**Kick-off memo: toy backhoe loader**

Our retailers want a tractor with a wide loader bucket in front and a jointed digger behind, for children of three and over. A child pushes it, lets it roll, and works both arms by hand to scoop and dump dry sand. It sells at the cheap end, so cost matters a great deal. Plan for 100,000 a year.

What it must do:

- Roll on for at least 2 m on a hard floor after a 1 m/s push, forwards or backwards. No batteries.
- Carry 50 g of sand in the front bucket and 25 g in the rear one without tipping.
- Hold every arm joint where the child leaves it, with those loads.
- Reach the floor with both buckets, and dump the front one over a toy truck's side 50 mm high.
- Clear a 6 mm rug edge between the wheels.
- Take a hand leaning on the roof with 25 N, and a 20 N shove on either arm.
- Keep its wheels on under a 90 N pull.
- Weigh under 300 g.
- Fit a carton 520 x 125 x 130 mm inside, with the arms posed to suit.
- Meet EN 71-1, and go on working after play in a dry sandpit.

Nothing else has to mate with it.

We are a plastics moulder with an assembly line. There is no paint shop, so any colour has to be in the material. Assembly is bench work with hand presses and power screwdrivers.

## Design

**What the brief comes down to**

Three things pull against each other: energy to coast, arms long enough to dump, and a light toy that must not tip. I size the front bucket for 0.6 N of sand and the rear for 0.3 N, a little over the brief. The roof is designed for 30 N. For tipping I take a light toy of 220 g.

**Storing the push**

1. *A flywheel on the rear axle.* A pull-back spring winds up and drives one way only. Free wheels store just the toy's own energy: ½ x 0.22 kg x (1 m/s)² = 0.11 J. That allows a mean drag of 0.055 N over 2 m, which leaves little for rubbing hubs.
2. *A steel disc 31 x 2 mm, about 12 g, turning 20.25 times per wheel turn.* At 1 m/s the wheel turns at 1/0.029 = 34.5 rad/s and the disc at 698 rad/s. Its inertia is ½ x 0.0118 kg x (0.0155 m)² = 1.4e-6 kg m², so it stores 0.35 J. With the toy's own 0.11 J, the allowable mean drag rises to 0.23 N.
3. *Two gear stages of 54:12, module 0.6.* One stage of the same ratio on a 12-tooth pinion needs 243 teeth, a wheel 146 mm across. Two stages fit a closed box 76.8 x 37.2 x 16.8 mm. There is no clutch; the hard tyres are meant to skid first. That isn't shown for a child who leans on the toy while pushing: the load on teeth and press fits has to be worked out.
4. *Tyres of 29 mm radius.* The gearbox sits round the rear axle, and its pocket reaches 20.2 mm below the axle's centre, leaving 8.8 mm to the floor. A tyre 3 mm smaller in radius would leave 5.8 mm and fail the rug edge.

**Colours and a shell that opens downward**

5. *Each colour in pieces of its own.* Two half shells split down the middle would need fewer pieces, but bonnet, chassis and roof would come out one colour. So there is a black chassis, yellow body, black cab frame, white roof, red hubs and grey buckets and brackets. All are polypropylene (PP), mostly with 1.4 mm walls; the cab frame's and the digger bracket's are thicker.
6. *Axles dropped in from below.* The chassis has 3.2 mm slots open to its lower edge for the 3 mm axles. A tray closes them and carries the gearbox pocket. Three screws pass through tray and chassis into the body, so the same three hold all of it.
7. *Wheels pressed on.* Each hub grips 8.5 mm of knurl, and its bore bottoms on the axle's end, so the press needs no setting. The hub bosses stand 0.6 mm off the housings. The HDPE tyre snaps over a bead on the hub and is keyed to it.

**Arms that stay up but do not tip the toy**

8. *Loader arm 91.5 mm between pivots, hinged 66.5 mm above the floor and 25.5 mm ahead of the front axle.* With the arm level, the sand's centre lies about 25.5 + 91.5 + 20 = 137 mm ahead of the axle: 0.6 N x 137 = 82 N mm. I estimate 91 to 114 N mm holding the tail down. At 91 N mm the reach could grow only to 152 mm.
9. *Clicks for the two big joints.* Two squeezed rubber rings hold an estimated 70 N mm. The loaded front arm needs about 85 and the boom's foot about 70, so two rings are not enough. Instead, the outer ears of each bracket are springs, with nibs that drop into a ring of notches every 30°. I estimate 140 N mm in front and 150 behind.
10. *Rubber rings for elbow, wrist and front bucket.* These need about 30 N mm at most. A ring holds at any angle, so the bucket's lip can be set down on the floor. A click every 30° could not do that.
11. *Snapped studs at the big joints, rivets at the small ones.* The yokes snap over 6 mm studs on the inner ears and need no pin. At the small joints, 2.5 mm rivets also keep the rings squeezed, from 1.5 to 1.15 mm.
12. *Imitation rams moulded with the arms.* Working rams would add pieces and joints and do nothing for the play.

**Making 100,000 a year**

- *Chassis, tray, body:* injection moulded, opened vertically; draft, cored bosses, and axle slots open to the parting.
- *Cab frame:* moulded with slides for windscreen and doors.
- *Roof:* moulded; its pegs lie along the pull, and slides form its hooks.
- *Exhaust:* moulded, parted in the plane of its bend.
- *Loader frame, boom, dipper:* moulded as cored channels, with slides for the cross holes.
- *Buckets:* drawn through the mouth, so the walls flare; slides form the pivot holes.
- *Brackets:* moulded, with thin upright ears along the pull.
- *Tyres and hubs:* moulded along the axle; the tyre is hollow and open inward.
- *Gearbox halves:* ABS, which glues well.
- *Gears:* axle gear and flywheel pinion in acetal, compound gear in nylon (PA6), with moulded bores.
- *Flywheel disc:* stamped; its 2.35 mm hole is wider than the strip is thick, which spares the punch.
- *Axles and flywheel shaft:* cut from wire, formed and knurled; each knurled seat stands above what its bore passes on the way.
- *Bought:* ten 2.6 x 8 screws, four semi-tubular rivets, six 4 x 1.5 O-rings, one 2 x 14 dowel.

**Order on the bench**

1. Press the axle gear on the rear axle, and the pinion and disc on their shaft from opposite ends.
2. Press the dowel into the gearbox case, lay in the gears and shafts, grease them, and glue on the cover.
3. Snap hubs into tyres and press the wheels on both axles.
4. Snap and screw the cab frame to the body; press on the roof.
5. Screw the loader bracket to the chassis from below.
6. Lay motor and front axle in the chassis, add the tray and body, and drive the three screws up through the tray.
7. Screw on the digger bracket.
8. Seat the rings; rivet the front bucket to its arms, the dipper to the boom and the rear bucket to the dipper.
9. Fit the exhaust, then snap both arms into their brackets.

**Against the brief**

- *Coasting 2 m:* to be tested. The 0.46 J allows a mean drag of 0.23 N either way; the real drag is not known.
- *Front load, no tipping:* met on estimate, 82 against at least 91 N mm; to be tested. A bucket level full holds about 1 N, and raised with that the toy noses down. The buyer has still to be asked about this; the cure is a smaller bucket or a heavier tail.
- *Rear load, no tipping:* to be tested.
- *Joints stay where left:* missed in part. Dipper and buckets hold anywhere; loader and boom hold only at a click every 30°. The holding moments are still to be measured. Before release, loader and boom need riveted joints with rubber rings in place of the clicks: four rings at each would hold 2 x 70 = 140 N mm against the 85 and 70 needed. Still to be worked out are ears stiff enough to keep those rings squeezed, and a way to close the loader's rivets beside the bonnet, which goes on after the bracket. The model doesn't have these joints yet: it still has the clicks.
- *Buckets reach the floor:* met. At the lowest click the loader's tip is 17.6 mm up, and the lip can hang 47 mm below it. The digger's elbow is 84 mm up as posed, and dipper and bucket reach 42.5 + 61 = 103 mm down.
- *Dump over 50 mm:* met. Two clicks up, the tip is at 66.5 + 91.5 x sin 27.7° = 109 mm, and the lip hangs at most 47 mm below it: 62 mm.
- *Rug edge 6 mm:* met, 8.8 mm.
- *25 N on the roof:* to be tested. The axles are safe: 15 N per wheel x 21.4 mm / 2.65 mm³ = 121 MPa, and even soft steel of this grade yields only at about 180 MPa.
- *20 N on an arm:* to be tested. With 1.4 mm walls, I estimate that the digger bracket's bar would start to yield at 20 to 22 N, which leaves no margin. Its walls are therefore 2 mm. They thicken inward, so the 7 mm wide bar gains least when bent fore and aft: (10.1 x 7³ - 8.1 x 3³) / (10.1 x 7³ - 8.7 x 4.2³) = 1.15. That should raise the 20 N to at least 20 x 1.15 = 23 N, still a thin margin. The ears behind it keep their 2.5 mm, so the test has to watch them too. The loader's arms and bracket still need a sum of their own. The thicker walls add about 0.6 g, 42 mm behind the rear axle, and so take only 0.2 N mm from the rear load.
- *Wheels at 90 N:* to be tested.
- *Under 300 g:* met on estimate. The pieces add up to nearer 250 g than the 220 g I assumed for tipping.
- *Carton:* met, 463 x 110 x 113 mm as posed.
- *EN 71-1:* to be tested.
- *Sandpit:* to be tested. The gearbox is closed, but its bearings have no seals. If sand slows them, the rear axle needs felt washers.
- *Cheap, at 100,000 a year:* not costed. Pieces, moulds and bench time must be priced before release. No paint is used.

One more thing to watch is the gear dowel. It sits only 1.4 mm deep in the case, and its far end has 0.05 mm of play in the cover. Its hold under the tooth load has to be worked out; if that falls short, the case needs a deeper seat.

design.py (build123d, millimetres) builds the pieces and their assembly, and ends with product, the parts list, where each made piece names the folder of its shop programs. Its other words: bodies: what moves as one, the first standing still; joins: how the copies of a body hold; joints: a tree, each at 0 in the pose drawn; after: joints that move first; holds_by: the pair that keeps a setting, or hand, or load; lifted: off the floor for this move; couples: gears, screws, belts and cables; followers: pushed along until they touch; rolls: how it runs on the floor; order: each copy with the way it comes from, and how far; show: about six seconds of the product at work; along: threaded on before the wire is fixed; limbs: a latch, tab or flap that bends as part of its piece; carries: the load of its use; yearly: how many are made in a year; spec: the ratings, loads, sizes and flows of such a product. Part 1 of 2:

FILE: design.py
"""Toy backhoe loader with a flywheel motor. x runs across, y to the rear, z up; the front axle is at y = 0."""
from functools import cache
from math import acos, copysign, cos, pi, radians, sin, tan

from build123d import *


# Outlines are lists of corners; a third number rounds that corner. Plans are (x, y), side views and ridges (y, z).
WALL, DRAFT, FINE_DRAFT, PLAY, FAR = 1.4, 1, 0.6, 0.2, 250
TIGHT, LATCH = 0.08, 0.15  # interference of seats and pegs; overtravel of a barb
# Loader and boom run on studs and click from notch to notch
STUD_D, STUD_LONG, STUD_RAMP, EAR_PLAY = 6, 1.5, 45, 0.1
CLICKS, TEETH_R, TOOTH_H, RISE, CREST = 12, 5.4, 0.85, 0.75, 0.2  # a flank's run and a crest's rounding are shares of half the pitch
RIVET_D, RIVET_HEAD, RIVET_ROLL = 2.5, (5, 0.8), (4.4, 0.7)  # semi-tubular rivet DIN 6791
RING_BORE, CORD, GLAND = 4, 1.5, 1.15  # ORING 4x1.5, and its height when squeezed
RING_D = RING_BORE + 2 * CORD
SCREW_D, SCREW_LONG, PILOT_D, CLEAR_D, BOSS_D = 2.6, 8, 2.1, 2.9, 5.4  # TAPPING 2.6x8

# Wheels
WHEELBASE, WIDTH, TYRE_R, HUB_R, SEAT_R = 91, 110, 29, 18.5, 17.2
TYRE_OUT, TYRE_IN, BAND_W, LUGS, LUG_W, RIBS, RIB_W = 10, 16, 6, 22, 4.6, 88, 1
HUB_SUNK, RIM_T, NUTS, NUT_CIRCLE, RIM_NOTCHES = 0.2, 1.2, 10, 10.7, 40
SEAT_H, BEAD, GRIP = 2.8, 0.5, 9  # the tyre's seat, the hub's bead behind it, the hub's grip on its axle
AXLE_D, AXLE_HALF, END_D, BEARING_D, HUB_BOSS_D, HUB_BOSS_X, KEY_W = 3, 46, 2.6, 3.2, 6, 25.2, 2
AXLES, HUB_KNURLS = (0, WHEELBASE), [(-AXLE_HALF + 0.5, -AXLE_HALF + GRIP), (AXLE_HALF - GRIP, AXLE_HALF - 0.5)]

# Flywheel motor: stations are along x, all of it
MODULE, WHEEL_TEETH, PINION_TEETH, SHIFT, BACKLASH, PRESSURE = 0.6, 54, 12, 0.3, 0.1, 20
CENTRES = MODULE * (WHEEL_TEETH + PINION_TEETH) / 2
PIN_Y, FLY_Y = WHEELBASE - CENTRES, WHEELBASE - 2 * CENTRES
SHAFT_D, SHAFT_PLAY, FLY_D, DISC_T = 2, 0.15, 31, 2
CASE_R, CASE_IN, CASE_HALF, LAP = 18.6, 7, 8.4, 2.5
GEAR_X, WHEEL_X, PINION_X, GEAR_FACE, WHEEL_FACE, PINION_FACE = -5.5, -1, -1.5, 3.4, 2.2, 3.7
PIN_LONG, PIN_X, PIN_TIGHT, PIN_BOSSES, SHAFT_BOSS_D, SLEEVE_D = 14, -7.4, 0.03, (-6, 3.5), 4.6, 5.2  # dowel pin ISO2338 2x14
PIN_ROOM = PIN_X + PIN_LONG + 0.6  # the floor of the cover's hole clears the longest pin of the standard
GEAR_SEAT_D, FLY_SEAT_D, COLLAR_D, COLLAR_T = 3.3, 2.4, 4, 1  # knurled seats stand above all that a bore passes on its way
GEAR_HUB, DISC_BORE, DISC_X = (GEAR_X, GEAR_X + 5.8), FLY_SEAT_D - 0.05, PINION_X + PINION_FACE + COLLAR_T
# Rods: diameter and station of each corner
AXLE_END = [(END_D - 0.6, AXLE_HALF), (END_D, AXLE_HALF - 0.3), (END_D, AXLE_HALF - GRIP), (AXLE_D, AXLE_HALF - GRIP - 0.5)]
GEAR_SEAT = [(AXLE_D, GEAR_HUB[1] + 0.3), (GEAR_SEAT_D, GEAR_HUB[1]), (GEAR_SEAT_D, GEAR_HUB[0] + 0.3), (AXLE_D, GEAR_HUB[0])]
SHAFT_END = [(SHAFT_D - 0.4, CASE_HALF), (SHAFT_D, CASE_HALF - 0.2)]
FLY_SEATS = [(SHAFT_D, DISC_X + DISC_T + 0.3), (FLY_SEAT_D, DISC_X + DISC_T), (FLY_SEAT_D, DISC_X), (COLLAR_D, DISC_X),
             (COLLAR_D, DISC_X - COLLAR_T), (FLY_SEAT_D, DISC_X - COLLAR_T), (FLY_SEAT_D, PINION_X + 0.3), (SHAFT_D, PINION_X)]

# Chassis and tray
KEEL, SEAM, ENGINE_TOP, NOSE_TOP, TAIL_TOP, TAIL_Y = TYRE_R - BEARING_D / 2, 53.5, 61, 34.5, 38.5, 128.5
ENGINE_X, REAR_X, HOUSING_X, HOUSING_W, GRILLE_X, NOTCH_Y = 12.8, 21, 24.6, 9, 9.7, -28.5
TRAY_Y, TAIL_SLOPE = (-22, 113), (111, 121)
POSTS, POST_D = [(0, -12, ENGINE_TOP), (-14.7, 80, SEAM), (14.7, 80, SEAM)], 8.6
NOSE_SCREWS, TAIL_SCREWS = [(0, -54.5), (-14.4, -31), (14.4, -31)], [(-17.2, 122.5), (17.2, 122.5)]
NOSE_CHIN = [(-75, 11), (-68, 11), (-47.5, KEEL)]
GRILLE_PLAN = [(6, -48), (GRILLE_X, -33)]
GRILLE_TOP = [(-52, 46), (-41, 58.3, 12), (NOTCH_Y - 0.4, 64.8), (NOTCH_Y, 60), (-15, 60)]
NOSE_RIDGE = [(-72, 27), (-65.5, NOSE_TOP, 6), (-15, NOSE_TOP)]
GUARD_X, GUARD_Y, GUARD_R, GUARD_T, SKIRT_LOW = (25, 40), (-5, 18), 32.4, 1.9, 50
GUSSET_Y, GUSSET_T, GUSSET = (5, 13.6), 2.2, [(11.8, KEEL), (14.2, KEEL), (26, SKIRT_LOW), (26, 65), (11.8, 65)]
OUTRIGGER_WEB = [(17, -43), (28, -43), (23, -40, 2), (22.5, -30, 3), (17, -25)]
STEP_Y, STEPS = (37, 51), [(34.2, 46), (35.3, 37.5), (36.4, 29.5)]

# Body, cab and roof
FLOOR, DECK, DECK_X, PLATFORM = 57, 61, 21.8, 68
BONNET = [(-49, 14.2, 12, 49.5), (-41, 14.6, 12.5, 58), (-30, 15.2, 13.6, 64.5), (-19, 15.8, 14, 68),
          (-6, 17, 13.5, 70.8), (8, 18.4, 11.6, 73.2), (24, 19.5, 9.8, 75.3)]  # y, half widths at foot and top, height
BONNET_Y, BONNET_FOOT = (-48, 22), 43
BONNET_HEM = [(-55, BONNET_FOOT), (-27, BONNET_FOOT), (-7, 62, 14), (19, 62), (20.5, SEAM)]
BOARD = [(12, 20.5), (35, 31), (35, 36.5)]
VENTS, VENT_Y, VENT_PITCH = 4, -8.5, 4.1
CAP, CAP_TOP = (5, 95.5), 68.5
ARCH, ARCH_X = [(54, SEAM), (76, 64, 45), (118, 62)], 22
CAB_X, CAB_WALL, CAB_TOP, CAB_REAR = 22.5, 2.2, 103, 51
CAB_FRONT = [(31, FLOOR), (16.5, CAB_TOP)]
MIRROR_Y, VISOR_Z, DOOR_TOP = (20, 23), 99, 99
TAB_X, TAB_Y, TAB_W, BARB, CAB_SCREWS = 19.5, 40, 9, 0.6, [(-19.8, 48.2), (19.8, 48.2)]
ROOF_PEGS, PEG_D = [(-8, 15.8, 3.2), (8, 15.8, 3.2), (-20.5, 48.4, 5.8), (20.5, 48.4, 5.8)], 2.2  # place and depth; the rear ones enter before the hooks
HOOK_X, HOOK_Y, HOOK_BARB = 19.9, (28, 38), 0.8
ROOF_PLAN, ROOF_CROWN, ROOF_R = [(22.8, 54, 5), (22.8, 14.8, 4), (9, 10.6, 25)], (46, 112), 160
EXHAUST, EXHAUST_D, EXHAUST_H, SILENCER = (-33, -33.2, 50), 4.2, 44, (-4.5, 3, 0, 12)
EXHAUST_PEG, PRONG_GAP, PRONG_TIP = (3.6, 5, 8), 1.6, 2

# Arms: each lies along its own y with its first pivot at the origin
LIFT, LOADER_LONG, LOADER_ANGLE, FRONT_BUCKET_ANGLE = (-25.5, 66.5), 91.5, 32.3, -90
FOOT, BOOM_LONG, BOOM_ANGLE = (146, 34), 106, 28
DIPPER_LONG, DIPPER_ANGLE, REAR_BUCKET_ANGLE = 42.5, -20, -70
EYE_X, EAR_T, EAR_R, EYE_R = (21.3, 26.7), 2.5, 5.5, 6.3
ARM_X, YOKE_Y, BOOM_X, DIPPER_X = (14, 19.5), (-15.7, -9.5), 7.7, 6
SADDLE_TOP, SADDLE_LIP, SADDLE_HEM = 43, -62, [(-70, 36), (-48, 36), (-21, 53), (-10, 53)]
SADDLE_PLAN = [(21.5, -61), (23, -52), (29.9, -41), (29.9, -18.5), (16.8, -18.5), (16, -44), (14.8, -48.6)]
SADDLE_WEB_X = 19  # inner walls that keep their full depth
SADDLE_SPAR = [(14, -60.3), (16.2, -60.3), (17.2, -50), (18.8, -42.3), (16.4, -42.3), (16.3, -44), (14.6, -50)]
EAR_FOOT, EAR_WEBS = 55, [(-6.45, 47, 55), (6.45, 52, 56.5)]  # webs that tie the ears: place from the pivot, heights of their outer corner and top
TIP_R, LUG_T, WEB_Y, TUBE_D = 4.4, 2.2, (1.8, 3.2), 5.8  # ends of the loader's arms, buckets' lugs, and the webs and tube that bear the rings' push
BAR_X, BAR_Y, BAR_LOW, BAR_TOP, BAR_WALL = 29.9, (129, 136), KEEL - 2, 35.5, 2
FLANGE_X, FLANGE_TOP = (21.3, 24.5), [(110, 30), (124, 38), (130, 38), (136, 34.8)]
PAD_LOW = KEEL - 2 * WALL
LOADER_PLAN = [(EYE_X[0], YOKE_Y[1]), (EYE_X[0], 12), (EYE_X[1], 12), (EYE_X[1], YOKE_Y[0], 3), (ARM_X[1], YOKE_Y[0]),
               (ARM_X[1], -100), (ARM_X[0], -100), (ARM_X[0], YOKE_Y[0])]
ARM_TOP = [(-2, 3.8), (-30, 21.2, 25), (-46, 21.5, 18), (-67.5, 1.5, 14), (-LOADER_LONG, 4)]
ARM_BELLY = [(-53, 0), (-45, 4.5, 20), (-29, 5.5, 20), (-18, 0)]
HEEL = [(-62, 1), (-61.5, -8), (-54, -3.9), (-53.5, 1)]
TIE_Y = (-83, -80.5)  # the link's end is carried by plain ties, which stand a little clear of the bucket's edge
LOADER_RAM, LOADER_RAM_X = [(-12, 10), (-49.5, 19.5)], 8
LINK, LINK_X, LINK_H = [(-49.5, 18.5), (-64.5, 12.5), (-69, 3.5), (-88, -2.5)], 4, 4.5
BOOM_PLAN = [(14, 13), (EYE_X[0], 8.5), (EYE_X[0], -10), (EYE_X[1], -10), (EYE_X[1], 14.5), (BOOM_X, 30), (BOOM_X, 125)]
BOOM_FORK, DIPPER_FORK, LUG_X = 97, 35, DIPPER_X - WALL - PLAY
GRIPS = {"Elbow rivet": 2 * BOOM_X, "Wrist rivet": 2 * DIPPER_X, "Bucket rivet": ARM_X[1] - ARM_X[0] + PLAY + LUG_T}
TILT_FACE, ELBOW_FACE, WRIST_FACE = ARM_X[0], BOOM_X - WALL, DIPPER_X - WALL  # the cheeks that the rings rub on
BOOM_TOP = [(-1, 5), (13, 17), (30, 23.5), (43, 31.5, 16), (BOOM_LONG + 1, 6.2)]
BOOM_BELLY = [(22, 0), (46, 7, 25), (77, 0)]
BOOM_RAMS, RAM_SLOT, RAM_SLOTS = [(15, 16.5), (47, 35), (93, 14)], 3.2, [(19.5, 43), (51, 89.5)]
SIDE_RAM, SIDE_RAM_X = [(21, 1.5), (69, 2)], 13  # one each side
DIPPER_PLAN = [(DIPPER_X, -30), (DIPPER_X, 60)]
DIPPER_TOP, DIPPER_CHIN = [(-18.2, 4), (-17.9, 11), (-7.5, 15.5), (DIPPER_LONG + 0.5, 5.2)], (-9, 0)
DIPPER_SCOOP = [(-14, 3.5, 0.5), (-11, 8, 6), (-1.5, 11, 0.8), (-0.5, 7.5, 1), (-7, 4.5, 6)]
FRONT_HALF, FRONT_TEETH = 50.5, (10, 0.55, 5, -41)  # count, share of the pitch, and where the gaps begin in y and end in z
FRONT_SHELL = [(-31.5, -50), (-18.5, -6.5), (-11.5, -7.5), (-8, -5), (10.5, -5, 14.5), (12.2, -50)]
FRONT_MOUTH = [(-32, -14.5), (-21.5, -19), (4, -37.5), (11.3, -45), (20, -45)]
REAR_HALF, REAR_TEETH = 17.5, (5, 0.5, 50, 0)
REAR_SHELL = [(5, -10), (30.5, 31, 9), (51, 9.5, 20), (63.5, -10)]
REAR_MOUTH = [(-10, 0), (12, 0), (17, -3), (32, -0.5), (48, -2), (58.5, -5.5), (70, -5.5)]


def outline(plane, corners, inset=0):
    """The face inside these corners, or inset from them."""
    points = [Vector(c[:2]) for c in corners]
    pairs = list(zip(points, points[1:] + points[:1]))
    sides, turn = [(b - a).normalized() for a, b in pairs], copysign(1, sum(a.cross(b).Z for a, b in pairs))
    bends = list(zip(sides[-1:] + sides, sides))
    points = [p + Vector(0, 0, turn * inset).cross(a + b) / (1 + a.dot(b)) for p, (a, b) in zip(points, bends)]
    face = Face(Wire.make_polygon(points))
    for corner, point, (a, b) in zip(corners, points, bends):
        if any(corner[2:]) and (radius := corner[2] - inset * copysign(1, turn * a.cross(b).Z)) > 0:
            face = face.fillet_2d(radius, face.vertices().sort_by_distance(point)[:1])
    return plane * face


def rect(x0, x1, y0, y1, r=0):
    return [(x0, y0, r), (x1, y0, r), (x1, y1, r), (x0, y1, r)]


def paired(half):
    """A plan from its right half."""
    return half + [(-c[0], *c[1:]) for c in half[::-1]]


def raised(line, by):
    return [(c[0], c[1] + by, *c[2:]) for c in line]


def twin(*shapes):
    """Shapes and their mirror images on the other side."""
    return [s for shape in shapes for s in (shape, shape.mirror(Plane.YZ))]


def across(corners, x0, x1, inset=0):
    """A side view carried from x0 to x1."""
    return Solid.extrude(outline(Plane.YZ.offset(x0), corners, inset), (x1 - x0, 0, 0))


def along(corners, y0, y1):
    """A front view (x, z) carried from y0 to y1."""
    return Solid.extrude(outline(Plane.XZ.offset(-y0), corners), (0, y1 - y0, 0))


def below(line, x0=-FAR, x1=FAR, inset=0):
    """All that lies under a line of the side view."""
    return across([*line, (line[-1][0], -FAR), (line[0][0], -FAR)], x0, x1, inset)


def upright(plan, z0, z1, inset=0, angle=DRAFT, past=0):
    """A plan at z0 carried up or down to z1, narrowing by its draft; it starts past z0 by so much."""
    way = 1 if z1 > z0 else -1
    block = Solid.extrude(Pos(0, 0, z0 - way * past) * outline(Plane.XY, plan, inset), (0, 0, z1 - z0 + way * past))
    sides = [f for f in block.faces() if abs(f.normal_at().Z) < 0.5]
    return block.draft(sides, Plane((0, 0, z0), z_dir=(0, 0, way)), angle)


def hump(plan, z0, top, edge=0, inset=0, angle=DRAFT):
    """A drafted block up to a height or a ridge, with a rounded top edge. With an inset, the room inside it."""
    if isinstance(top, list):
        block = (upright(plan, z0, max(c[1] for c in top) + 1, inset, angle, inset) & below(top, inset=inset)).solid()
    else:
        block = upright(plan, z0, top - inset, inset, angle, inset)
    if edge - inset > 0.3:
        crown = [e for f in block.faces() if f.normal_at().Z > 0.15 for e in f.edges()]
        block = block.fillet(edge - inset, [e for e in crown if crown.count(e) == 1])
    return block


def peg(x, y, z0, z1, d, angle=DRAFT):
    """A round boss from z0 to z1, narrowing by its draft."""
    high, plane = abs(z1 - z0), Plane((x, y, z0), z_dir=(0, 0, z1 - z0))
    return Solid.make_cone(d / 2, d / 2 - high * tan(radians(angle)), high, plane) if angle else Solid.make_cylinder(d / 2, high, plane)


def pin(at, x0, x1, d):
    """A cylinder from x0 to x1 through a point of the side view."""
    return Solid.make_cylinder(d / 2, x1 - x0, Plane((x0, *at), z_dir=(1, 0, 0)))


def turned(corners):
    """A section (r, z) turned about z."""
    return Solid.revolve(outline(Plane.XZ, corners), 360, Axis.Z)


def stud(at, x, lead):
    """A pivot stud that points outward from the face at x. Its ramp looks toward the angle lead in the side view, where the eye comes from."""
    ramp = Plane((0.4, STUD_D / 2, 0), z_dir=(-cos(radians(STUD_RAMP)), -sin(radians(STUD_RAMP)), 0))
    plain = Rot(0, 90, 0) * turned([(0, -0.6), (STUD_D / 2, -0.6), (STUD_D / 2, STUD_LONG), (0, STUD_LONG + 0.05)])
    return Pos(x, *at) * Rot(lead, 0, 0) * plain.split(ramp)


def eye(at, d):
    """The running hole for a stud or rivet."""
    return pin(at, -FAR, FAR, d + PLAY)


def ring_seats(face):
    """A rivet's hole, and on each side a seat that grips a friction ring and squeezes it against the cheek at x = face."""
    return [eye((0, 0), RIVET_D), *twin(pin((0, 0), face - GLAND, face, RING_D))]


def tooth(inner, outer):
    """A round-crested detent tooth along y, standing on x = 0. It widens with the radius, so that its flanks bear along their whole length."""
    def section(r):
        at = lambda share, high: (high * TOOTH_H, r, share * pi * r / CLICKS)
        root, shoulder = 0.5 + RISE, 1 - CREST / RISE / 2
        flanks = Wire.make_polygon([at(CREST, shoulder), at(root, -0.5), at(-root, -0.5), at(-CREST, shoulder)], close=False)
        return Wire([*flanks.edges(), Edge.make_bezier(at(-CREST, shoulder), at(0, 2 - shoulder), at(CREST, shoulder))])

    return Solid.make_loft([section(inner), section(outer)], ruled=True)


def clicking_eyes(angle):
    """The holes in a yoke's eyes, and the room round a ring of teeth sunk in each outer face; a notch lies at this angle."""
    one = Pos(-TOOTH_H, 0, 0) * tooth(STUD_D / 2 - 0.3, TEETH_R + 0.2)
    room = pin((0, 0), -TOOTH_H - 0.05, 0.1, 2 * TEETH_R) - [Rot(angle + 360 * (k + 0.5) / CLICKS, 0, 0) * one for k in range(CLICKS)]
    return [eye((0, 0), STUD_D), *twin(Pos(EYE_X[1], 0, 0) * room)]


def ram(x, start, end, barrel_d, rod_d, share):
    """An imitation ram: a barrel with a gland and a clip over that share of its length, then the rod."""
    a, b = Vector(x, *start), Vector(x, *end)
    long, r, rod = (b - a).length, barrel_d / 2, rod_d / 2
    gland, clip = long * share, long * share / 2
    return Plane(a, z_dir=b - a) * turned(
        [(0, 0), (r, r), (r, clip - 1), (r + 0.3, clip - 0.5), (r + 0.3, clip + 0.5), (r, clip + 1), (r, gland - 3),
         (r + 0.5, gland - 2.2), (r + 0.5, gland - 1), (rod, gland + 1), (rod, long), (0, long)])


def hose(x, start, end, ribs):
    """A ribbed hose that lies half sunk in a ram."""
    a, b = Vector(x, *start), Vector(x, *end)
    long = (b - a).length
    return Plane(a, z_dir=b - a) * turned([(0, 0), *[(0.6 + 0.3 * (k % 2), long * k / (2 * ribs)) for k in range(2 * ribs + 1)], (0, long)])


def arm_plan(plan):
    """An arm's plan, drafted both ways from its parting."""
    return upright(plan, 0, 40, angle=FINE_DRAFT) + upright(plan, 0, -15, angle=FINE_DRAFT)


def make_tyre():
    """Axis z, z = 0 at the outer edge of the ribbed band; hollow and open toward the chassis."""
    with BuildPart() as tyre:
        add(turned([(26.4, -TYRE_IN), (26.7, -BAND_W), (28.2, -BAND_W), (28.3, 0), (26.9, 0), (26.6, TYRE_OUT, 4),
                    (HUB_R + 0.1, TYRE_OUT), (HUB_R + 0.05, TYRE_OUT - WALL), (SEAT_R, TYRE_OUT - WALL), (SEAT_R, TYRE_OUT - WALL - SEAT_H),
                    (18.65, TYRE_OUT - WALL - SEAT_H), (18.7, 7.4), (19.8, 7.4), (19.9, 8.7), (25, 8.7, 3), (25.3, -TYRE_IN)]))
        outer = turned([(26, 0), (TYRE_R, 0), (28.85, 8), (28, 9.7), (23, 9.9), (23, 9), (26, 7)])
        inner = turned([(26, -BAND_W), (28.1, -BAND_W), (28, -14.5), (27.5, -TYRE_IN), (26, -TYRE_IN)])
        with PolarLocations(0, LUGS):
            add(outer & upright(rect(20, 32, -LUG_W / 2, LUG_W / 2), 0, TYRE_OUT, angle=4))
        with PolarLocations(0, LUGS, 180 / LUGS):
            add(inner & upright(rect(20, 32, -LUG_W / 2, LUG_W / 2), -BAND_W, -TYRE_IN, angle=3))
        with PolarLocations(0, RIBS):
            add(upright(rect(27.5, TYRE_R, -RIB_W / 2, RIB_W / 2), 0, -BAND_W, angle=FINE_DRAFT))
        # keyway for the hub
        add(upright(rect(16, 18, -KEY_W / 2 - 0.2, KEY_W / 2 + 0.2), TYRE_OUT, 5), mode=Mode.SUBTRACT)
    return tyre.part

def make_hub():
    """Axis z, z = 0 on the rim's face."""
    face_x = WIDTH / 2 - HUB_SUNK
    seat, catch, boss_end, grip = SEAT_R + TIGHT / 2, -RIM_T - SEAT_H - LATCH, HUB_BOSS_X - face_x, AXLE_HALF - GRIP - face_x
    with BuildPart() as hub:
        add(turned([(0, -4.8), (3.3, -4.8), (3.5, -5.5), (7.3, -5.5), (7.8, -6.5), (12.5, -5.8, 4), (15.3, -1), (16.8, 0), (HUB_R, 0, 0.5),
                    (HUB_R, -RIM_T), (seat, -RIM_T), (seat, catch), (SEAT_R + BEAD, catch), (SEAT_R + BEAD, catch - 0.4), (SEAT_R - 0.3, catch - 2.4),
                    (16.1, catch - 2.4), (15.9, -3), (13.6, -8), (HUB_BOSS_D / 2 + 0.2, -8), (HUB_BOSS_D / 2 - 0.1, boss_end), (0, boss_end)]))
        with PolarLocations(NUT_CIRCLE, NUTS):
            add(peg(0, 0, 0, -6.9, 5, 3), mode=Mode.SUBTRACT)
            add(peg(0, 0, -7, -5.2, 2.2, 5))
        with PolarLocations(5.5, NUTS):
            add(peg(0, 0, -5, -6.1, 1.7, 5), mode=Mode.SUBTRACT)
        with PolarLocations(16, RIM_NOTCHES):
            add(peg(0, 0, 0.1, -1, 1.3, 5), mode=Mode.SUBTRACT)
        # key for the tyre, and the axle's bore: a tapered lead, then the grip, whose floor stops on the axle's end
        add(upright(rect(16.5, 17.8, -KEY_W / 2, KEY_W / 2), -RIM_T, catch - 0.3))
        add([peg(0, 0, boss_end, grip, AXLE_D + 0.5), peg(0, 0, grip, grip + GRIP, END_D - TIGHT, 0)], mode=Mode.SUBTRACT)
    return hub.part


def rod_section(end, middle=()):
    """The section (r, z) of a rod with two like ends."""
    corners = [(0, end[0][1]), *end, *middle, *[(d, -z) for d, z in end[::-1]], (0, -end[0][1])]
    return [(d / 2, z) for d, z in corners]

def make_rod(end, middle=()):
    # axles and flywheel shaft are knurled under whatever is pressed on them, and drawn smooth
    with BuildPart() as rod:
        with BuildSketch(Plane.XZ):
            Polygon(*rod_section(end, middle)[::-1], align=None)
        revolve()
    return rod.part


def make_front_axle():
    return make_rod(AXLE_END)


def make_rear_axle():
    """Its thin knurled ends pass clear through the gear and the gearbox's bearings."""
    return make_rod(AXLE_END, GEAR_SEAT)


def make_flywheel_shaft():
    """Pinion and disc go on from either end, clear of the journals, and stop square against the collar."""
    return make_rod(SHAFT_END, FLY_SEATS)


def make_gear_pin():
    """ISO2338 2x14, pressed to the floor of its hole in the case."""
    with BuildPart() as dowel:
        with BuildSketch():
            Circle(SHAFT_D / 2)
        extrude(amount=PIN_LONG)
        chamfer(dowel.edges().filter_by(GeomType.CIRCLE), 0.2)
    return dowel.part


def toothed(teeth, z0, z1):
    """Involute spur teeth. Pinions are shifted out and have a gap on y; wheels are shifted in and have a tooth there."""
    shift, phase = (SHIFT, pi / 2 + pi / teeth) if teeth == PINION_TEETH else (-SHIFT, pi / 2)
    pitch, pressure = MODULE * teeth / 2, radians(PRESSURE)
    base, root, tip = pitch * cos(pressure), pitch - MODULE * (1.25 - shift), pitch + MODULE * (1 + shift)

    def flank(r, tooth, side):
        roll = acos(min(1, base / r))
        half = (pi / 2 + 2 * shift * tan(pressure) - BACKLASH / MODULE / 2) / teeth + tan(pressure) - pressure - tan(roll) + roll
        angle = phase + 2 * pi * tooth / teeth + side * half
        return r * cos(angle), r * sin(angle), z0

    edges = []
    for k in range(teeth):
        edges += [Edge.make_three_point_arc(*[flank(r, k, side) for r in (root, pitch, tip)]) for side in (-1, 1)]
        edges += [Edge.make_line(flank(tip, k, -1), flank(tip, k, 1)), Edge.make_line(flank(root, k, 1), flank(root, k + 1, -1))]
    return Solid.extrude(Face(Wire(edges)), (0, 0, z1 - z0))


def make_axle_gear():
    """It runs between a boss of the case and the cover, which keep the teeth in line; the step in its bore stops on the axle's seat."""
    face = GEAR_X + GEAR_FACE
    with BuildPart() as gear:
        add(toothed(WHEEL_TEETH, GEAR_X, face))
        add(peg(0, 0, face, GEAR_X + WALL, 27.5, 5) - peg(0, 0, GEAR_X, face, 7), mode=Mode.SUBTRACT)
        add(peg(0, 0, face, CASE_IN - PLAY, SLEEVE_D, FINE_DRAFT))
        Hole((AXLE_D + 0.05) / 2)
        add(peg(0, 0, GEAR_HUB[0], GEAR_HUB[1] + 0.25, GEAR_SEAT_D - TIGHT, 0), mode=Mode.SUBTRACT)
    return gear.part


def make_compound_gear():
    with BuildPart() as gear:
        add(toothed(PINION_TEETH, PIN_BOSSES[0] + PLAY, WHEEL_X))
        add(toothed(WHEEL_TEETH, WHEEL_X, WHEEL_X + WHEEL_FACE))
        add(peg(0, 0, WHEEL_X + WHEEL_FACE, PIN_BOSSES[1] - PLAY, SHAFT_BOSS_D))
        Hole((SHAFT_D + SHAFT_PLAY) / 2)
    return gear.part


def make_flywheel_pinion():
    with BuildPart() as gear:
        add(toothed(PINION_TEETH, PINION_X, PINION_X + PINION_FACE))
        Hole((FLY_SEAT_D - TIGHT / 2) / 2)
    return gear.part


def make_flywheel_disc():
    with BuildPart() as disc:
        with BuildSketch():
            Circle(FLY_D / 2)
            Circle(DISC_BORE / 2, mode=Mode.SUBTRACT)
        extrude(amount=DISC_T)
    return disc.part


def case_form(r, z0, z1, angle=FINE_DRAFT):
    """The gearbox's outline about the gear pin, narrowing from z0 to z1."""
    with BuildPart() as form:
        with BuildSketch(Plane.XY.offset(z0)):
            SlotCenterToCenter(2 * CENTRES, 2 * r, rotation=90)
        extrude(amount=z1 - z0)
        if angle:
            draft(form.faces().sort_by(Axis.Z)[1:-1], Plane((0, 0, z0), z_dir=(0, 0, z1 - z0)), angle)
    return form.part


def shaft_holes(pin_d, pin_half):
    """Bearings for the axle and the flywheel, and a blind hole for the gear pin."""
    return [peg(0, y, -half, half, d, 0) for y, half, d in (
        (CENTRES, CASE_HALF, AXLE_D + SHAFT_PLAY), (0, pin_half, pin_d), (-CENTRES, CASE_HALF, SHAFT_D + SHAFT_PLAY))]


def make_gearbox_case():
    with BuildPart() as case:
        add(case_form(CASE_R, CASE_IN, -CASE_HALF))
        add(case_form(CASE_R - WALL, CASE_IN, -CASE_IN), mode=Mode.SUBTRACT)
        add([peg(0, y, -CASE_IN, end, SHAFT_BOSS_D) for y, end in ((0, PIN_BOSSES[0]), (-CENTRES, PINION_X - PLAY))])
        add(peg(0, CENTRES, -CASE_IN, GEAR_X - PLAY, SLEEVE_D))  # thrust boss, which keeps the axle gear's web off the wall
        add(shaft_holes(SHAFT_D - PIN_TIGHT, -PIN_X), mode=Mode.SUBTRACT)
    return case.part


def make_gearbox_cover():
    with BuildPart() as cover:
        add(case_form(CASE_R, CASE_IN, CASE_HALF))
        add(case_form(CASE_R - WALL - 0.1, CASE_IN, CASE_IN - LAP))
        add(case_form(CASE_R - WALL - 1.1, CASE_IN - LAP, CASE_IN), mode=Mode.SUBTRACT)
        add([peg(0, y, CASE_IN, end, SHAFT_BOSS_D) for y, end in ((0, PIN_BOSSES[1]), (-CENTRES, DISC_X + DISC_T + 0.4))])
        add([*shaft_holes(SHAFT_D + 0.05, PIN_ROOM), peg(0, 0, PIN_BOSSES[1], PIN_BOSSES[1] + 0.6, SHAFT_D + 0.7, 30)], mode=Mode.SUBTRACT)
    return cover.part


def chassis_form(inset):
    """Engine, grille, nose weight, tank with its steps, rear frame, tail and axle housings."""
    with BuildPart() as form:
        add([hump(rect(-ENGINE_X, ENGINE_X, -26, 19), KEEL, ENGINE_TOP, 0, inset),
             hump(paired([*GRILLE_PLAN, (GRILLE_X, -20)]), KEEL, GRILLE_TOP, 0, inset, FINE_DRAFT),
             hump(paired([(16.2, -69), (16.2, -45), (19, -38), (19, -21, 4)]), NOSE_CHIN[0][1], NOSE_RIDGE, 0, inset),
             hump(paired([(13.6, 10), (13.6, 21), (33, 31.5), (33.6, STEP_Y[1])]), KEEL, SEAM, 0, inset),
             hump(rect(-REAR_X, REAR_X, 44, TAIL_Y, 2), KEEL, [(40, SEAM), (TAIL_SLOPE[0], SEAM), (TAIL_SLOPE[1], TAIL_TOP), (FAR, TAIL_TOP)], 0, inset)])
        add([hump(rect(-x, x, STEP_Y[0] + 0.8, STEP_Y[1] - 0.8), KEEL, z, 0, inset) for x, z in STEPS])
        add([hump(rect(-HOUSING_X, HOUSING_X, y - HOUSING_W / 2, y + HOUSING_W / 2), KEEL, TYRE_R + 4.5, 0, inset) for y in AXLES])
    return form.part


def axle_slots():
    r = BEARING_D / 2
    return [pin((y, TYRE_R), -30, 30, BEARING_D) + across(rect(y - r, y + r, KEEL - 1, TYRE_R), -30, 30) for y in AXLES]


def make_chassis():
    hoop = lambda out, deep=GUARD_T: pin((0, TYRE_R), 0, FAR, 2 * (GUARD_R + out)) - pin((0, TYRE_R), 0, FAR, 2 * (GUARD_R - deep))
    stile = along([(30, KEEL), (37, KEEL), (33.6, SEAM), (30, SEAM)], 0, FAR)
    with BuildPart() as chassis:
        add(chassis_form(0))
        with GridLocations(5, 0, 6, 1):  # slabs of the nose weight
            add(hump(rect(-2, 2, -69.7, -61.5), NOSE_CHIN[0][1], raised(NOSE_RIDGE, 0.7)))
        # outriggers with upturned pads, and the ladders' stiles
        add(twin(hump(rect(14, 37, -46.5, -42), KEEL, KEEL + 3.6, 1), hump(rect(34.8, 38.8, -47, -40), KEEL, [(-48, KEEL + 4), (-42, KEEL + 8), (-38, KEEL + 6)]),
                 *[upright(rect(32, 38, y, y + 2.2), KEEL, SEAM) & stile for y in (STEP_Y[0], STEP_Y[1] - 2)]))
        add(twin(upright(OUTRIGGER_WEB, KEEL, KEEL + 2)))
        # front mudguards, each with a raised panel, a rib and an inner skirt
        add(twin(hoop(0) & upright(rect(*GUARD_X, *GUARD_Y, 2.5), 52, 65), hoop(0.5) & upright(rect(27, 37, -1.5, 4.5), 52, 65),
                 hoop(0.5) & upright(rect(27, 38, 13.5, 15.2), 52, 65),
                 hoop(-1, 15) & upright(rect(GUARD_X[0] + 0.3, GUARD_X[0] + 2.1, GUARD_Y[0] + 2, GUARD_Y[1] - 2), 62, SKIRT_LOW)))
        # two gussets carry each skirt from the engine's side
        add(twin(*[hoop(-0.5, 30) & upright(rect(0, 40, y, y + GUSSET_T), KEEL, 65, angle=FINE_DRAFT) & along(GUSSET, 0, FAR) for y in GUSSET_Y]))
        add([chassis_form(WALL), below([*NOSE_CHIN, (FAR, KEEL)])], mode=Mode.SUBTRACT)
        # ribs that hold the gearbox down, screw bosses, axle slots, screw holes, and room for the cab's tabs and screws
        add([upright(rect(-CASE_HALF, CASE_HALF, y - 0.6, y + 0.6), SEAM - WALL, TYRE_R + CASE_R + PLAY) for y in (FLY_Y, WHEELBASE)]
            + [peg(*at, TAIL_TOP - WALL, KEEL, BOSS_D + 0.2) for at in TAIL_SCREWS])
        add([*axle_slots(), *[peg(*at, KEEL, KEEL + SCREW_LONG, PILOT_D, FINE_DRAFT) for at in TAIL_SCREWS],
             *[peg(x, y, z - WALL, z, CLEAR_D, 0) for x, y, z in POSTS + [(*at, NOSE_TOP) for at in NOSE_SCREWS]],
             *[peg(*at, SEAM, SEAM - 0.4, BOSS_D) for at in CAB_SCREWS],
             *twin(across(rect(TAB_Y - TAB_W / 2 - 1, TAB_Y + TAB_W / 2 + 0.5, SEAM - WALL, SEAM), TAB_X - 1.5, TAB_X + 3))], mode=Mode.SUBTRACT)
    return chassis.part


def sump(inset):
    """The pocket that takes the gearbox."""
    x, r = CASE_HALF + WALL + 0.4, CASE_R + WALL + PLAY
    floor = TYRE_R - r
    return across([(FLY_Y - r - 0.3, 40), (FLY_Y - r, floor, r - 2), (WHEELBASE + r, floor, r - 2), (WHEELBASE + r + 0.3, 40)], -FAR, FAR, inset) \
        & upright(rect(-x, x, 0, FAR), KEEL, 0, inset, FINE_DRAFT, inset)


def make_chassis_tray():
    """Closes the chassis from below, and traps the axles and the gearbox"""
    half = HOUSING_W / 2
    plan = [(ENGINE_X, TRAY_Y[0]), (ENGINE_X, -half), (HOUSING_X, -half), (HOUSING_X, half), (ENGINE_X, half), (ENGINE_X, 24), (REAR_X, 30),
            (REAR_X, WHEELBASE - half), (HOUSING_X, WHEELBASE - half), (HOUSING_X, WHEELBASE + half), (REAR_X, WHEELBASE + half), (REAR_X, TRAY_Y[1], 2)]
    with BuildPart() as tray:
        add(upright(paired(plan), KEEL, KEEL - WALL))
        add(sump(0))
        add(sump(WALL), mode=Mode.SUBTRACT)
        for x, y, z in POSTS:
            add(peg(x, y, KEEL, z - WALL, POST_D, FINE_DRAFT))
            add(peg(x, y, KEEL - WALL, z - 2 * WALL, POST_D - 2.4, FINE_DRAFT), mode=Mode.SUBTRACT)
            add(peg(x, y, KEEL, z, CLEAR_D, 0), mode=Mode.SUBTRACT)
    return tray.part


@cache
def bonnet_form(inset):
    sections = []
    for (y, foot, top, z), steep in zip(BONNET, (1.6, 1.4, 1.1, 1, 1, 1, 1)):
        half = [(foot - inset, 30), (top - inset, z - inset * steep, 3.2 - inset)]
        sections.append(outline(Plane.XZ.offset(-y), paired(half)))
    return loft(sections, mode=Mode.PRIVATE) & upright(rect(-30, 30, *BONNET_Y), BONNET_FOOT, 80, inset, past=inset)


def body_form(inset):
    """Cab floor, dash, seat, back wall, deck and coupling block; on each side a console, a wall panel, a tool box, a filler cap and the mudguard."""
    block = lambda plan, top, edge=0: hump(plan, SEAM, top, edge, inset)
    with BuildPart() as form:
        add([block(paired([*BOARD, (30, 36.5), (30, 44.5), (36, 44.5), (36, 58)]), FLOOR),
             block(rect(-7.5, 7.5, 35, 42, 3.2), 78, 2.4),
             block(rect(-8.5, 8.5, 37.5, 58), [(35, 66), (45, 66), (47.5, 84, 2), (60, 84)]),
             block(rect(-CAB_X, CAB_X, CAB_REAR + 0.3, 59.5, 2), 84, 1), block(rect(-18, 18, CAB_REAR + 0.6, 59.2), 93, 1),
             block(rect(-DECK_X, DECK_X, 55.5, 107), [(50, DECK), (102, DECK), (110, 59)]), block(rect(-3.8, 3.8, 91, 101), 68, 0.8)])
        add(twin(block(rect(10.5, 16.9, 37, 58.5, 2.5), 71, 1), block(rect(11, 16.4, 50, 58), 81), block(rect(8.5, 16, 94, 102), 64, 0.8),
                 peg(*CAP, SEAM - inset, CAP_TOP - inset, 4.7 - 2 * inset)))
        add(twin(block(rect(20.5, 33, 52, 101), [(51, 50), (62.5, PLATFORM), (105, PLATFORM)], 0.8), block(rect(21.5, 33.5, 96, 105.5), 70, 0.8),
                 block(rect(21, 39, 55, 108), raised(ARCH, 3.4), 0.8), block(rect(25, 41.5, 54.5, 108.5, 2.5), raised(ARCH, 2.2))))
    return form.part


def arch(line):
    """The room under a rear mudguard."""
    return below(line) & upright(rect(ARCH_X, FAR, 0, FAR), SEAM, 70)


def bonnet_openings():
    """The notch for the grille, and the vents in both shoulders."""
    tools = [upright(paired([(GRILLE_PLAN[0][0] - 1, -52), GRILLE_PLAN[1], (GRILLE_X, NOTCH_Y + 0.2)]), 70, 40, -0.4, FINE_DRAFT)]
    for k in range(VENTS):
        y, z = VENT_Y - k * VENT_PITCH, 66.3 - 0.9 * k
        tools += twin(upright(rect(10.8, 20, y - 1.2, y + 1.2, 0.9), z + 8, z, angle=3))
    return tools


def make_body():
    with BuildPart() as body:
        add([bonnet_form(0), body_form(0)])
        # kerb, sill and the cap's knob; coupling horseshoe
        add(twin(upright([*BOARD, (32.8, 36.5), (32.8, 32.6), (12, 23.1)], SEAM, 59.5), upright(rect(CAB_X + 1.5, 26.5, 35, 49), FLOOR, 58.5, angle=10),
                 peg(*CAP, CAP_TOP, CAP_TOP + 0.5, 2.4))
            + [peg(0, 85, DECK, 67.5, 14) - peg(0, 85, 68, DECK, 10) - upright(rect(-10, 10, 70, 84), 68, DECK)])
        add([bonnet_form(WALL), body_form(WALL)], mode=Mode.SUBTRACT)
        add([below([*BONNET_HEM, (FAR, SEAM)]), *twin(arch(ARCH))], mode=Mode.SUBTRACT)
        # screw bosses, and slots and holes for the cab's tabs and screws
        add([peg(x, y, top, z, BOSS_D + 0.4) for (x, y, z), top in zip(POSTS, (68.9, DECK - 0.7, DECK - 0.7))])
        add([peg(x, y, z, z + SCREW_LONG - 2 * WALL + 0.6, PILOT_D, FINE_DRAFT) for x, y, z in POSTS]
            + [peg(*at, FLOOR - WALL, FLOOR, CLEAR_D, 0) for at in CAB_SCREWS]
            + twin(across(rect(TAB_Y - TAB_W / 2 - 0.1, TAB_Y + TAB_W / 2 + 0.1, FLOOR - WALL, FLOOR), TAB_X - 0.1, TAB_X + 2.4)), mode=Mode.SUBTRACT)
        # openings and sunk panel in the bonnet, pockets in the deck
        add([*bonnet_openings(), upright(rect(-9, 9, -24.5, -17.5, 1.5), 72, 60) - Pos(0, 0, -0.4) * bonnet_form(0),
             *twin(*[upright(rect(9, 14, y, y + 7), DECK, DECK - 0.5) for y in (68, 85)])], mode=Mode.SUBTRACT)
        with Locations((-27, 77), (27, 77)), GridLocations(2, 2.3, 5, 12):  # tread plates
            add(peg(0, 0, PLATFORM, PLATFORM + 0.3, 1.4, 20))
        with Locations(CAP, (-CAP[0], CAP[1])), PolarLocations(2.1, 10):  # grips of the filler caps
            add(peg(0, 0, DECK - 0.5, CAP_TOP - 1, 0.9, FINE_DRAFT))
    return body.part


def cab_room():
    """The inside of the cab, which widens upward; it is narrower between the rear pillars."""
    (y0, z0), (y1, z1) = CAB_FRONT
    x = CAB_X - CAB_WALL - 0.3
    plan = paired([(x, 0), (x, 45.5), (x - 1.4, 45.5), (x - 1.4, FAR)])
    return across([(y0 + CAB_WALL, z0), (y1 + CAB_WALL, z1), (FAR, z1), (FAR, z0)], -FAR, FAR) & upright(plan, z1, z0, angle=FINE_DRAFT)


def behind_mirror():
    """What the draft takes off a mirror's back."""
    return Pos(CAB_X, MIRROR_Y[1], 84) * Rot(0, 0, -DRAFT) * Solid.make_box(FAR, 5, 25)


def cab_pilots():
    return [peg(*at, FLOOR, FLOOR + SCREW_LONG - WALL + 0.6, PILOT_D, FINE_DRAFT) for at in CAB_SCREWS]


def peg_holes():
    return [peg(x, y, CAB_TOP - deep, CAB_TOP, PEG_D, 0) for x, y, deep in ROOF_PEGS]

def make_cab_frame():
    with BuildPart() as cab:
        add(across([*CAB_FRONT, (CAB_REAR - 0.2, CAB_TOP), (CAB_REAR + 0.2, FLOOR)], -CAB_X, CAB_X))
        # windscreen with a grab rail on each pillar, and door windows
        rails = twin(along(rect(10, 22, 73.5, 88, 2), 0, 40) - along(rect(12, 23, 75.5, 86, 0.5), 0, 40))
        add([along(rect(-18, 18, 63, VISOR_Z - 1, 1), 0, 40) - rails,
             *twin(across([(33, 65), (23.4, DOOR_TOP, 2.5), (42, DOOR_TOP, 2), (44.5, 82, 30), (43.5, 65)], 19, FAR))], mode=Mode.SUBTRACT)
        # visor with two lamps
        add([upright(paired([(21.5, 19.5), (21.5, 14.8), (9, 11, 25)]), CAB_TOP, VISOR_Z)
             & across([(5, VISOR_Z + 0.3), (25, VISOR_Z), (25, CAB_TOP), (5, CAB_TOP)], -FAR, FAR),
             *twin(along(rect(13, 17, VISOR_Z - 2.5, VISOR_Z + 1, 1.2), 17, 22))])
        add(cab_room(), mode=Mode.SUBTRACT)
        add(along(rect(-17, 17, FLOOR + 1.5, 62), 0, 40) - across([*[(y + 0.4, z) for y, z in CAB_FRONT], (FAR, CAB_TOP), (FAR, FLOOR)], -FAR, FAR), mode=Mode.SUBTRACT)  # sunk front panel
        # mirrors on two stays, side lamps, door handles and hinge strips
        stay_y = MIRROR_Y[0] + 0.5, MIRROR_Y[1]
        mirror_head = along(rect(31, 37, 84.5, 95.5, 1.2), *MIRROR_Y) + [
            along([(22, 97), (22, 101), (34, 98.3), (34.5, 94), (32.5, 94), (32, 96.5), (26, 97.8)], *stay_y),
            along([(22, 86.5), (22, 90), (32, 90), (32, 88), (26, 88)], *stay_y)]
        add(twin(mirror_head - behind_mirror(), along(rect(20.8, 26.5, 68, 72, 1.5), 25, 28),
                 across(rect(45.5, 47.5, 80, 89, 0.8), CAB_X, CAB_X + 0.8), across(rect(49, 50.3, FLOOR + 1, CAB_TOP - 1), CAB_X, CAB_X + 0.5)))
        # tabs barbed inward, so that a grip on the cab tightens them, screw bosses in the rear pillars, and holes for the roof's pegs
        x, catch = TAB_X, FLOOR - WALL - LATCH
        add(twin(along([(x + 1.4, FLOOR), (x, FLOOR), (x, catch), (x - 0.1 - BARB, catch), (x + 0.4, catch - 3), (x + 1.3, catch - 3)],
                       TAB_Y - TAB_W / 2, TAB_Y + TAB_W / 2)))
        add([peg(*at, FLOOR, FLOOR + SCREW_LONG, BOSS_D - 0.2) for at in CAB_SCREWS])
        add([*cab_pilots(), *peg_holes()], mode=Mode.SUBTRACT)
    return cab.part


def roof_dome(inset):
    return Pos(0, ROOF_CROWN[0], ROOF_CROWN[1] - ROOF_R) * Rot(0, 90, 0) * Solid.make_sphere(ROOF_R - inset)


@cache
def roof_form(inset):
    block = (upright(paired(ROOF_PLAN), CAB_TOP, ROOF_CROWN[1] + 1, inset, 8, inset) & roof_dome(inset)).solid()
    return block.fillet(2.4 - inset, block.faces().filter_by(GeomType.SPHERE).edges())

def make_roof():
    with BuildPart() as roof:
        add(roof_form(0))
        for plan, high in ((rect(-16, 16, 16, 49, 4), 0.3), (rect(-10, 10, 15, 44, 3), 0.8)):  # raised panel and hatch
            add(upright(plan, CAB_TOP, 115) & roof_dome(-high))
        add(roof_form(WALL), mode=Mode.SUBTRACT)
        # pointed pegs, and hooks that catch under the doors' top rails
        x, catch = HOOK_X, DOOR_TOP - LATCH
        add([*[peg(*at, 113, CAB_TOP, 3.8) & roof_form(WALL / 2) for *at, _ in ROOF_PEGS],
             *twin(upright(rect(x - 1.3, 30, *HOOK_Y), CAB_TOP, 113, angle=-DRAFT) & roof_form(WALL / 2) & along(rect(0, 30, CAB_TOP, 113), 0, FAR),
                   along([(x - 1.3, CAB_TOP), (x, CAB_TOP), (x, catch), (x + 0.1 + HOOK_BARB, catch), (x - 0.3, catch - 2.4), (x - 1.1, catch - 2.4)], *HOOK_Y))])
        r = (PEG_D + TIGHT) / 2
        add([Pos(*at, CAB_TOP) * turned([(0, 0), (r, 0), (r, 1.2 - deep), (r - 0.5, PLAY - deep), (0, PLAY - deep)]) for *at, deep in ROOF_PEGS])
    return roof.part


def exhaust_peg(over):
    x, y, long = EXHAUST_PEG
    return upright(rect(-x / 2, x / 2, -y / 2, y / 2), 0, -long - LATCH, -over / 2, FINE_DRAFT)


def make_exhaust():
    """Origin on the shoulder above its peg."""
    x, y, catch = EXHAUST_PEG[0] / 2 - 0.2, EXHAUST_PEG[1] / 2, -EXHAUST_PEG[2] - LATCH
    with BuildPart() as pipe:
        with BuildLine(Plane.YZ):
            FilletPolyline((0, 0), (0, EXHAUST_H), (-7.5, EXHAUST_H + 5), radius=5)
        with BuildSketch():
            Circle(EXHAUST_D / 2)
        sweep()
        add(across(rect(*SILENCER, 1), -2.2, 2.2))
        # split peg with two barbs
        add([exhaust_peg(TIGHT), across(paired([(y + BARB - 0.1, catch), (y - 0.5, catch - PRONG_TIP)]), -x, x)])
        add(across(rect(-PRONG_GAP / 2, PRONG_GAP / 2, -20, -2, 0.7), -FAR, FAR), mode=Mode.SUBTRACT)
    return pipe.part


def ears(at, profile, z0, lead, nibs):
    """Four ears take a yoke's eyes from the angle lead. The inner ones carry the studs. The outer ones are the detent's springs:
    their nibs, at these angles, lie unloaded in a notch and are pushed out by each tooth."""
    inner, outer = EYE_X[0] - EAR_PLAY, EYE_X[1] + PLAY
    cheeks = [across(profile, -FAR, FAR) & upright(rect(x - 0.1, x + EAR_T + 0.1, -FAR, FAR), z0, at[1] + 10, angle=FINE_DRAFT, past=15)
              for x in (inner - EAR_T, outer)]
    nib = tooth(STUD_D / 2 + 0.2, TEETH_R - 0.25)
    return twin(*cheeks, stud(at, inner, lead), *[Pos(EYE_X[1] + 0.02, *at) * Rot(angle, 180, 0) * nib for angle in nibs])


def saddle_form(inset):
    return hump(paired(SADDLE_PLAN), SADDLE_HEM[0][1], [(-70, SADDLE_TOP), (-43, SADDLE_TOP), (-39.5, 52), (-31, 55), (-10, 55)], 0, inset, FINE_DRAFT)


def under_saddle(hem):
    """The room under the saddle's hem, outside its inner walls."""
    return below(hem) - upright(rect(-SADDLE_WEB_X, SADDLE_WEB_X, -FAR, FAR), 56, SADDLE_HEM[0][1])


def under_studs(at, z0, z1, spare=0):
    """Where the core rises between a pair of ears to form the undersides of stud and nibs."""
    y, r, (inner, outer) = at[0], STUD_D / 2 + 0.3, EYE_X
    return [across(rect(y - r, y + r, z0, z1), inner - spare, inner + STUD_LONG + 0.3), across(rect(y - TEETH_R, y + TEETH_R, z0, z1), outer - 1.3, outer + 0.1 + spare)]


def nose_pilots():
    return [peg(*at, NOSE_TOP, NOSE_TOP + SCREW_LONG - WALL + 0.6, PILOT_D, FINE_DRAFT) for at in NOSE_SCREWS]


def make_loader_bracket():
    y, z = LIFT
    with BuildPart() as bracket:
        add([saddle_form(0), hump(paired([(21.4, SADDLE_LIP), (22, -58)]), SADDLE_HEM[0][1], SADDLE_TOP - 1, 0.6)])
        add(saddle_form(WALL), mode=Mode.SUBTRACT)
        add(under_saddle(SADDLE_HEM), mode=Mode.SUBTRACT)
        add(ears(LIFT, [(y - 7.5, 53.8), (y - 7, z - 3), (y - EAR_R, z - 2), (y - EAR_R + 0.2, z + EAR_R, 5), (y + EAR_R - 0.2, z + EAR_R, 5), (y + EAR_R + 0.2, 58), (y + 7.1, 56.4), (y + 7.2, 53.8)], EAR_FOOT, 90, (0, 180)))
        # webs under the ears, windows under the studs, ribs that stand on the nose, screw bosses, socket for the exhaust
        hem = SADDLE_HEM[0][1]
        for dy, low, top in EAR_WEBS:
            web = along([(17.3, hem), (SADDLE_WEB_X, hem), (29, low), (29, top), (20, top), (17.3, EAR_FOOT - 1)], -FAR, 0)
            add(twin(web & upright(rect(0, 40, y + dy - 1, y + dy + 1), EAR_FOOT, hem, angle=FINE_DRAFT, past=top - EAR_FOOT)))
        add(twin(*[upright(rect(x, x + EAR_T, y - 6, y + 6), EAR_FOOT - 1, 48, angle=FINE_DRAFT) - below(SADDLE_HEM) for x in (EYE_X[0] - EAR_T, EYE_X[1] + 0.1)]))
        add(twin(*under_studs(LIFT, EAR_FOOT - 5, EAR_FOOT + 1)), mode=Mode.SUBTRACT)
        front, _, (sx, sy) = NOSE_SCREWS
        ribs = *twin(upright(SADDLE_SPAR, SADDLE_TOP - WALL, NOSE_TOP, angle=FINE_DRAFT)), upright(rect(-15, 15, front[1] - 0.7, front[1] + 0.7), SADDLE_TOP - WALL, NOSE_TOP, angle=FINE_DRAFT)
        add([*ribs, peg(*front, SADDLE_TOP - WALL, NOSE_TOP, BOSS_D + 0.2)])
        add(twin(upright([(sx - 2.7, sy - 2.7, 2), (17.4, sy - 2.7), (17.4, sy + 2.7), (sx - 2.7, sy + 2.7, 2)], NOSE_TOP, BONNET_FOOT - 0.3)))
        add(nose_pilots(), mode=Mode.SUBTRACT)
        x, y, z = EXHAUST
        add(upright(rect(x - 3.3, -28.6, y - 4, y + 4), z, z - EXHAUST_PEG[2]))
        add(Pos(EXHAUST) * exhaust_peg(0), mode=Mode.SUBTRACT)
    return bracket.part


@cache
def loader_channel():
    """The room under the arms and the yoke, and what the bonnet and the inner ears need."""
    room = upright(paired(LOADER_PLAN), 0, 30, WALL, FINE_DRAFT, 15) & below([(-LOADER_LONG - 1.3, -15), (-LOADER_LONG - 1, 4.1), *ARM_TOP[-2:0:-1], (-5, 5.7), (-4.7, -15)], inset=WALL)
    return room + upright(paired([(16.5, -19), (16.5, -14), (21.6, -14), (21.6, -7)]), -10, 1.85, angle=FINE_DRAFT)


def make_loader_frame():
    tip, (bar_y, bar_z) = (-LOADER_LONG, 0), LOADER_RAM[1]
    side = across([*ARM_TOP, (-LOADER_LONG, -4), (-82, -6.5, 10), (-68, -8.3, 15), *ARM_BELLY, (-9, -5.5, 6), (0, -5)], -FAR, FAR)
    side += [pin(tip, -FAR, FAR, 2 * TIP_R), pin((0, 0), -FAR, FAR, 2 * EYE_R)]
    with BuildPart() as frame:
        add(side & arm_plan(paired(LOADER_PLAN)))
        add(loader_channel(), mode=Mode.SUBTRACT)
        # rams with their ribbed hoses and head lugs, cross bar, and the link with two plates
        add(twin(ram(LOADER_RAM_X, *LOADER_RAM, 3.6, 2.6, 0.68)))
        add(twin(hose(LOADER_RAM_X, (-17, 12.8), (-35, 17.4), 9)))
        for x in (LOADER_RAM_X - 3.2, LOADER_RAM_X + 1.4):
            add(twin(across([(-15, 10), (-14.7, 13.1, 2), (-10.4, 13.1, 2), (-10, 7.5)], x, x + 1.8) - loader_channel()))
        add(pin((bar_y, bar_z), -ARM_X[0] - 1, ARM_X[0] + 1, 3.2))
        # ribs under the cross bar's ends
        add(twin(along([(ARM_X[0] - 0.3, bar_z + 0.3), (ARM_X[0] + 1, bar_z + 0.3), (ARM_X[0] + 1, 4), (ARM_X[0], 4)], bar_y - 1.9, bar_y + 1.9)))
        add(twin(across([(bar_y - 3.2, 14), (bar_y - 2.6, 22, 2.3), (bar_y + 2.6, 22, 2.3), (bar_y + 3.2, 18)], ARM_X[0] + 0.3, ARM_X[0] + 1.5)))
        add(twin(across(LINK + raised(LINK, LINK_H)[::-1], -FAR, FAR) & upright(rect(LINK_X, LINK_X + 2, -88, bar_y), -3, 30, angle=FINE_DRAFT)))
        for y0, y1 in ((-64, -54.5), (-78.5, -70.5)):
            add(across(LINK + raised(LINK, 1.6)[::-1], -LINK_X - 1, LINK_X + 1) & along(rect(-9, 9, -9, 30), y0, y1))
        add(twin(upright(rect(LINK_X + 1, ARM_X[0] + 1, *TIE_Y), 0, 2.8)))
        # heels that land on the nose, eyes and detents
        add(twin(across(HEEL, 0, FAR) & upright(rect(ARM_X[0] - 1.2, ARM_X[0] + 1.2, -FAR, FAR), 0, -10)))
        add([*clicking_eyes(-LOADER_ANGLE), eye(tip, RIVET_D)], mode=Mode.SUBTRACT)
    return frame.part


def scoop(shell, half, inset):
    """A bucket's outside, or with an inset its inside, mouth down; it runs on past the mouth."""
    low = shell[0][1]
    return across(shell, -FAR, FAR, inset) & upright(rect(-half, half, -FAR, FAR), low, 40, inset, 1.5)


def tooth_gaps(half, teeth, share, y, root):
    """The gaps between the teeth of a lip that lies beyond y."""
    pitch = 2 * half / (teeth - 1 + share)
    gap = pitch * (1 - share) / 2
    return [upright(rect(x - gap - 0.2, x + gap + 0.2, y, y + 25), root - 10, root) for x in (pitch * (k - (teeth - 2) / 2) for k in range(teeth - 1))]
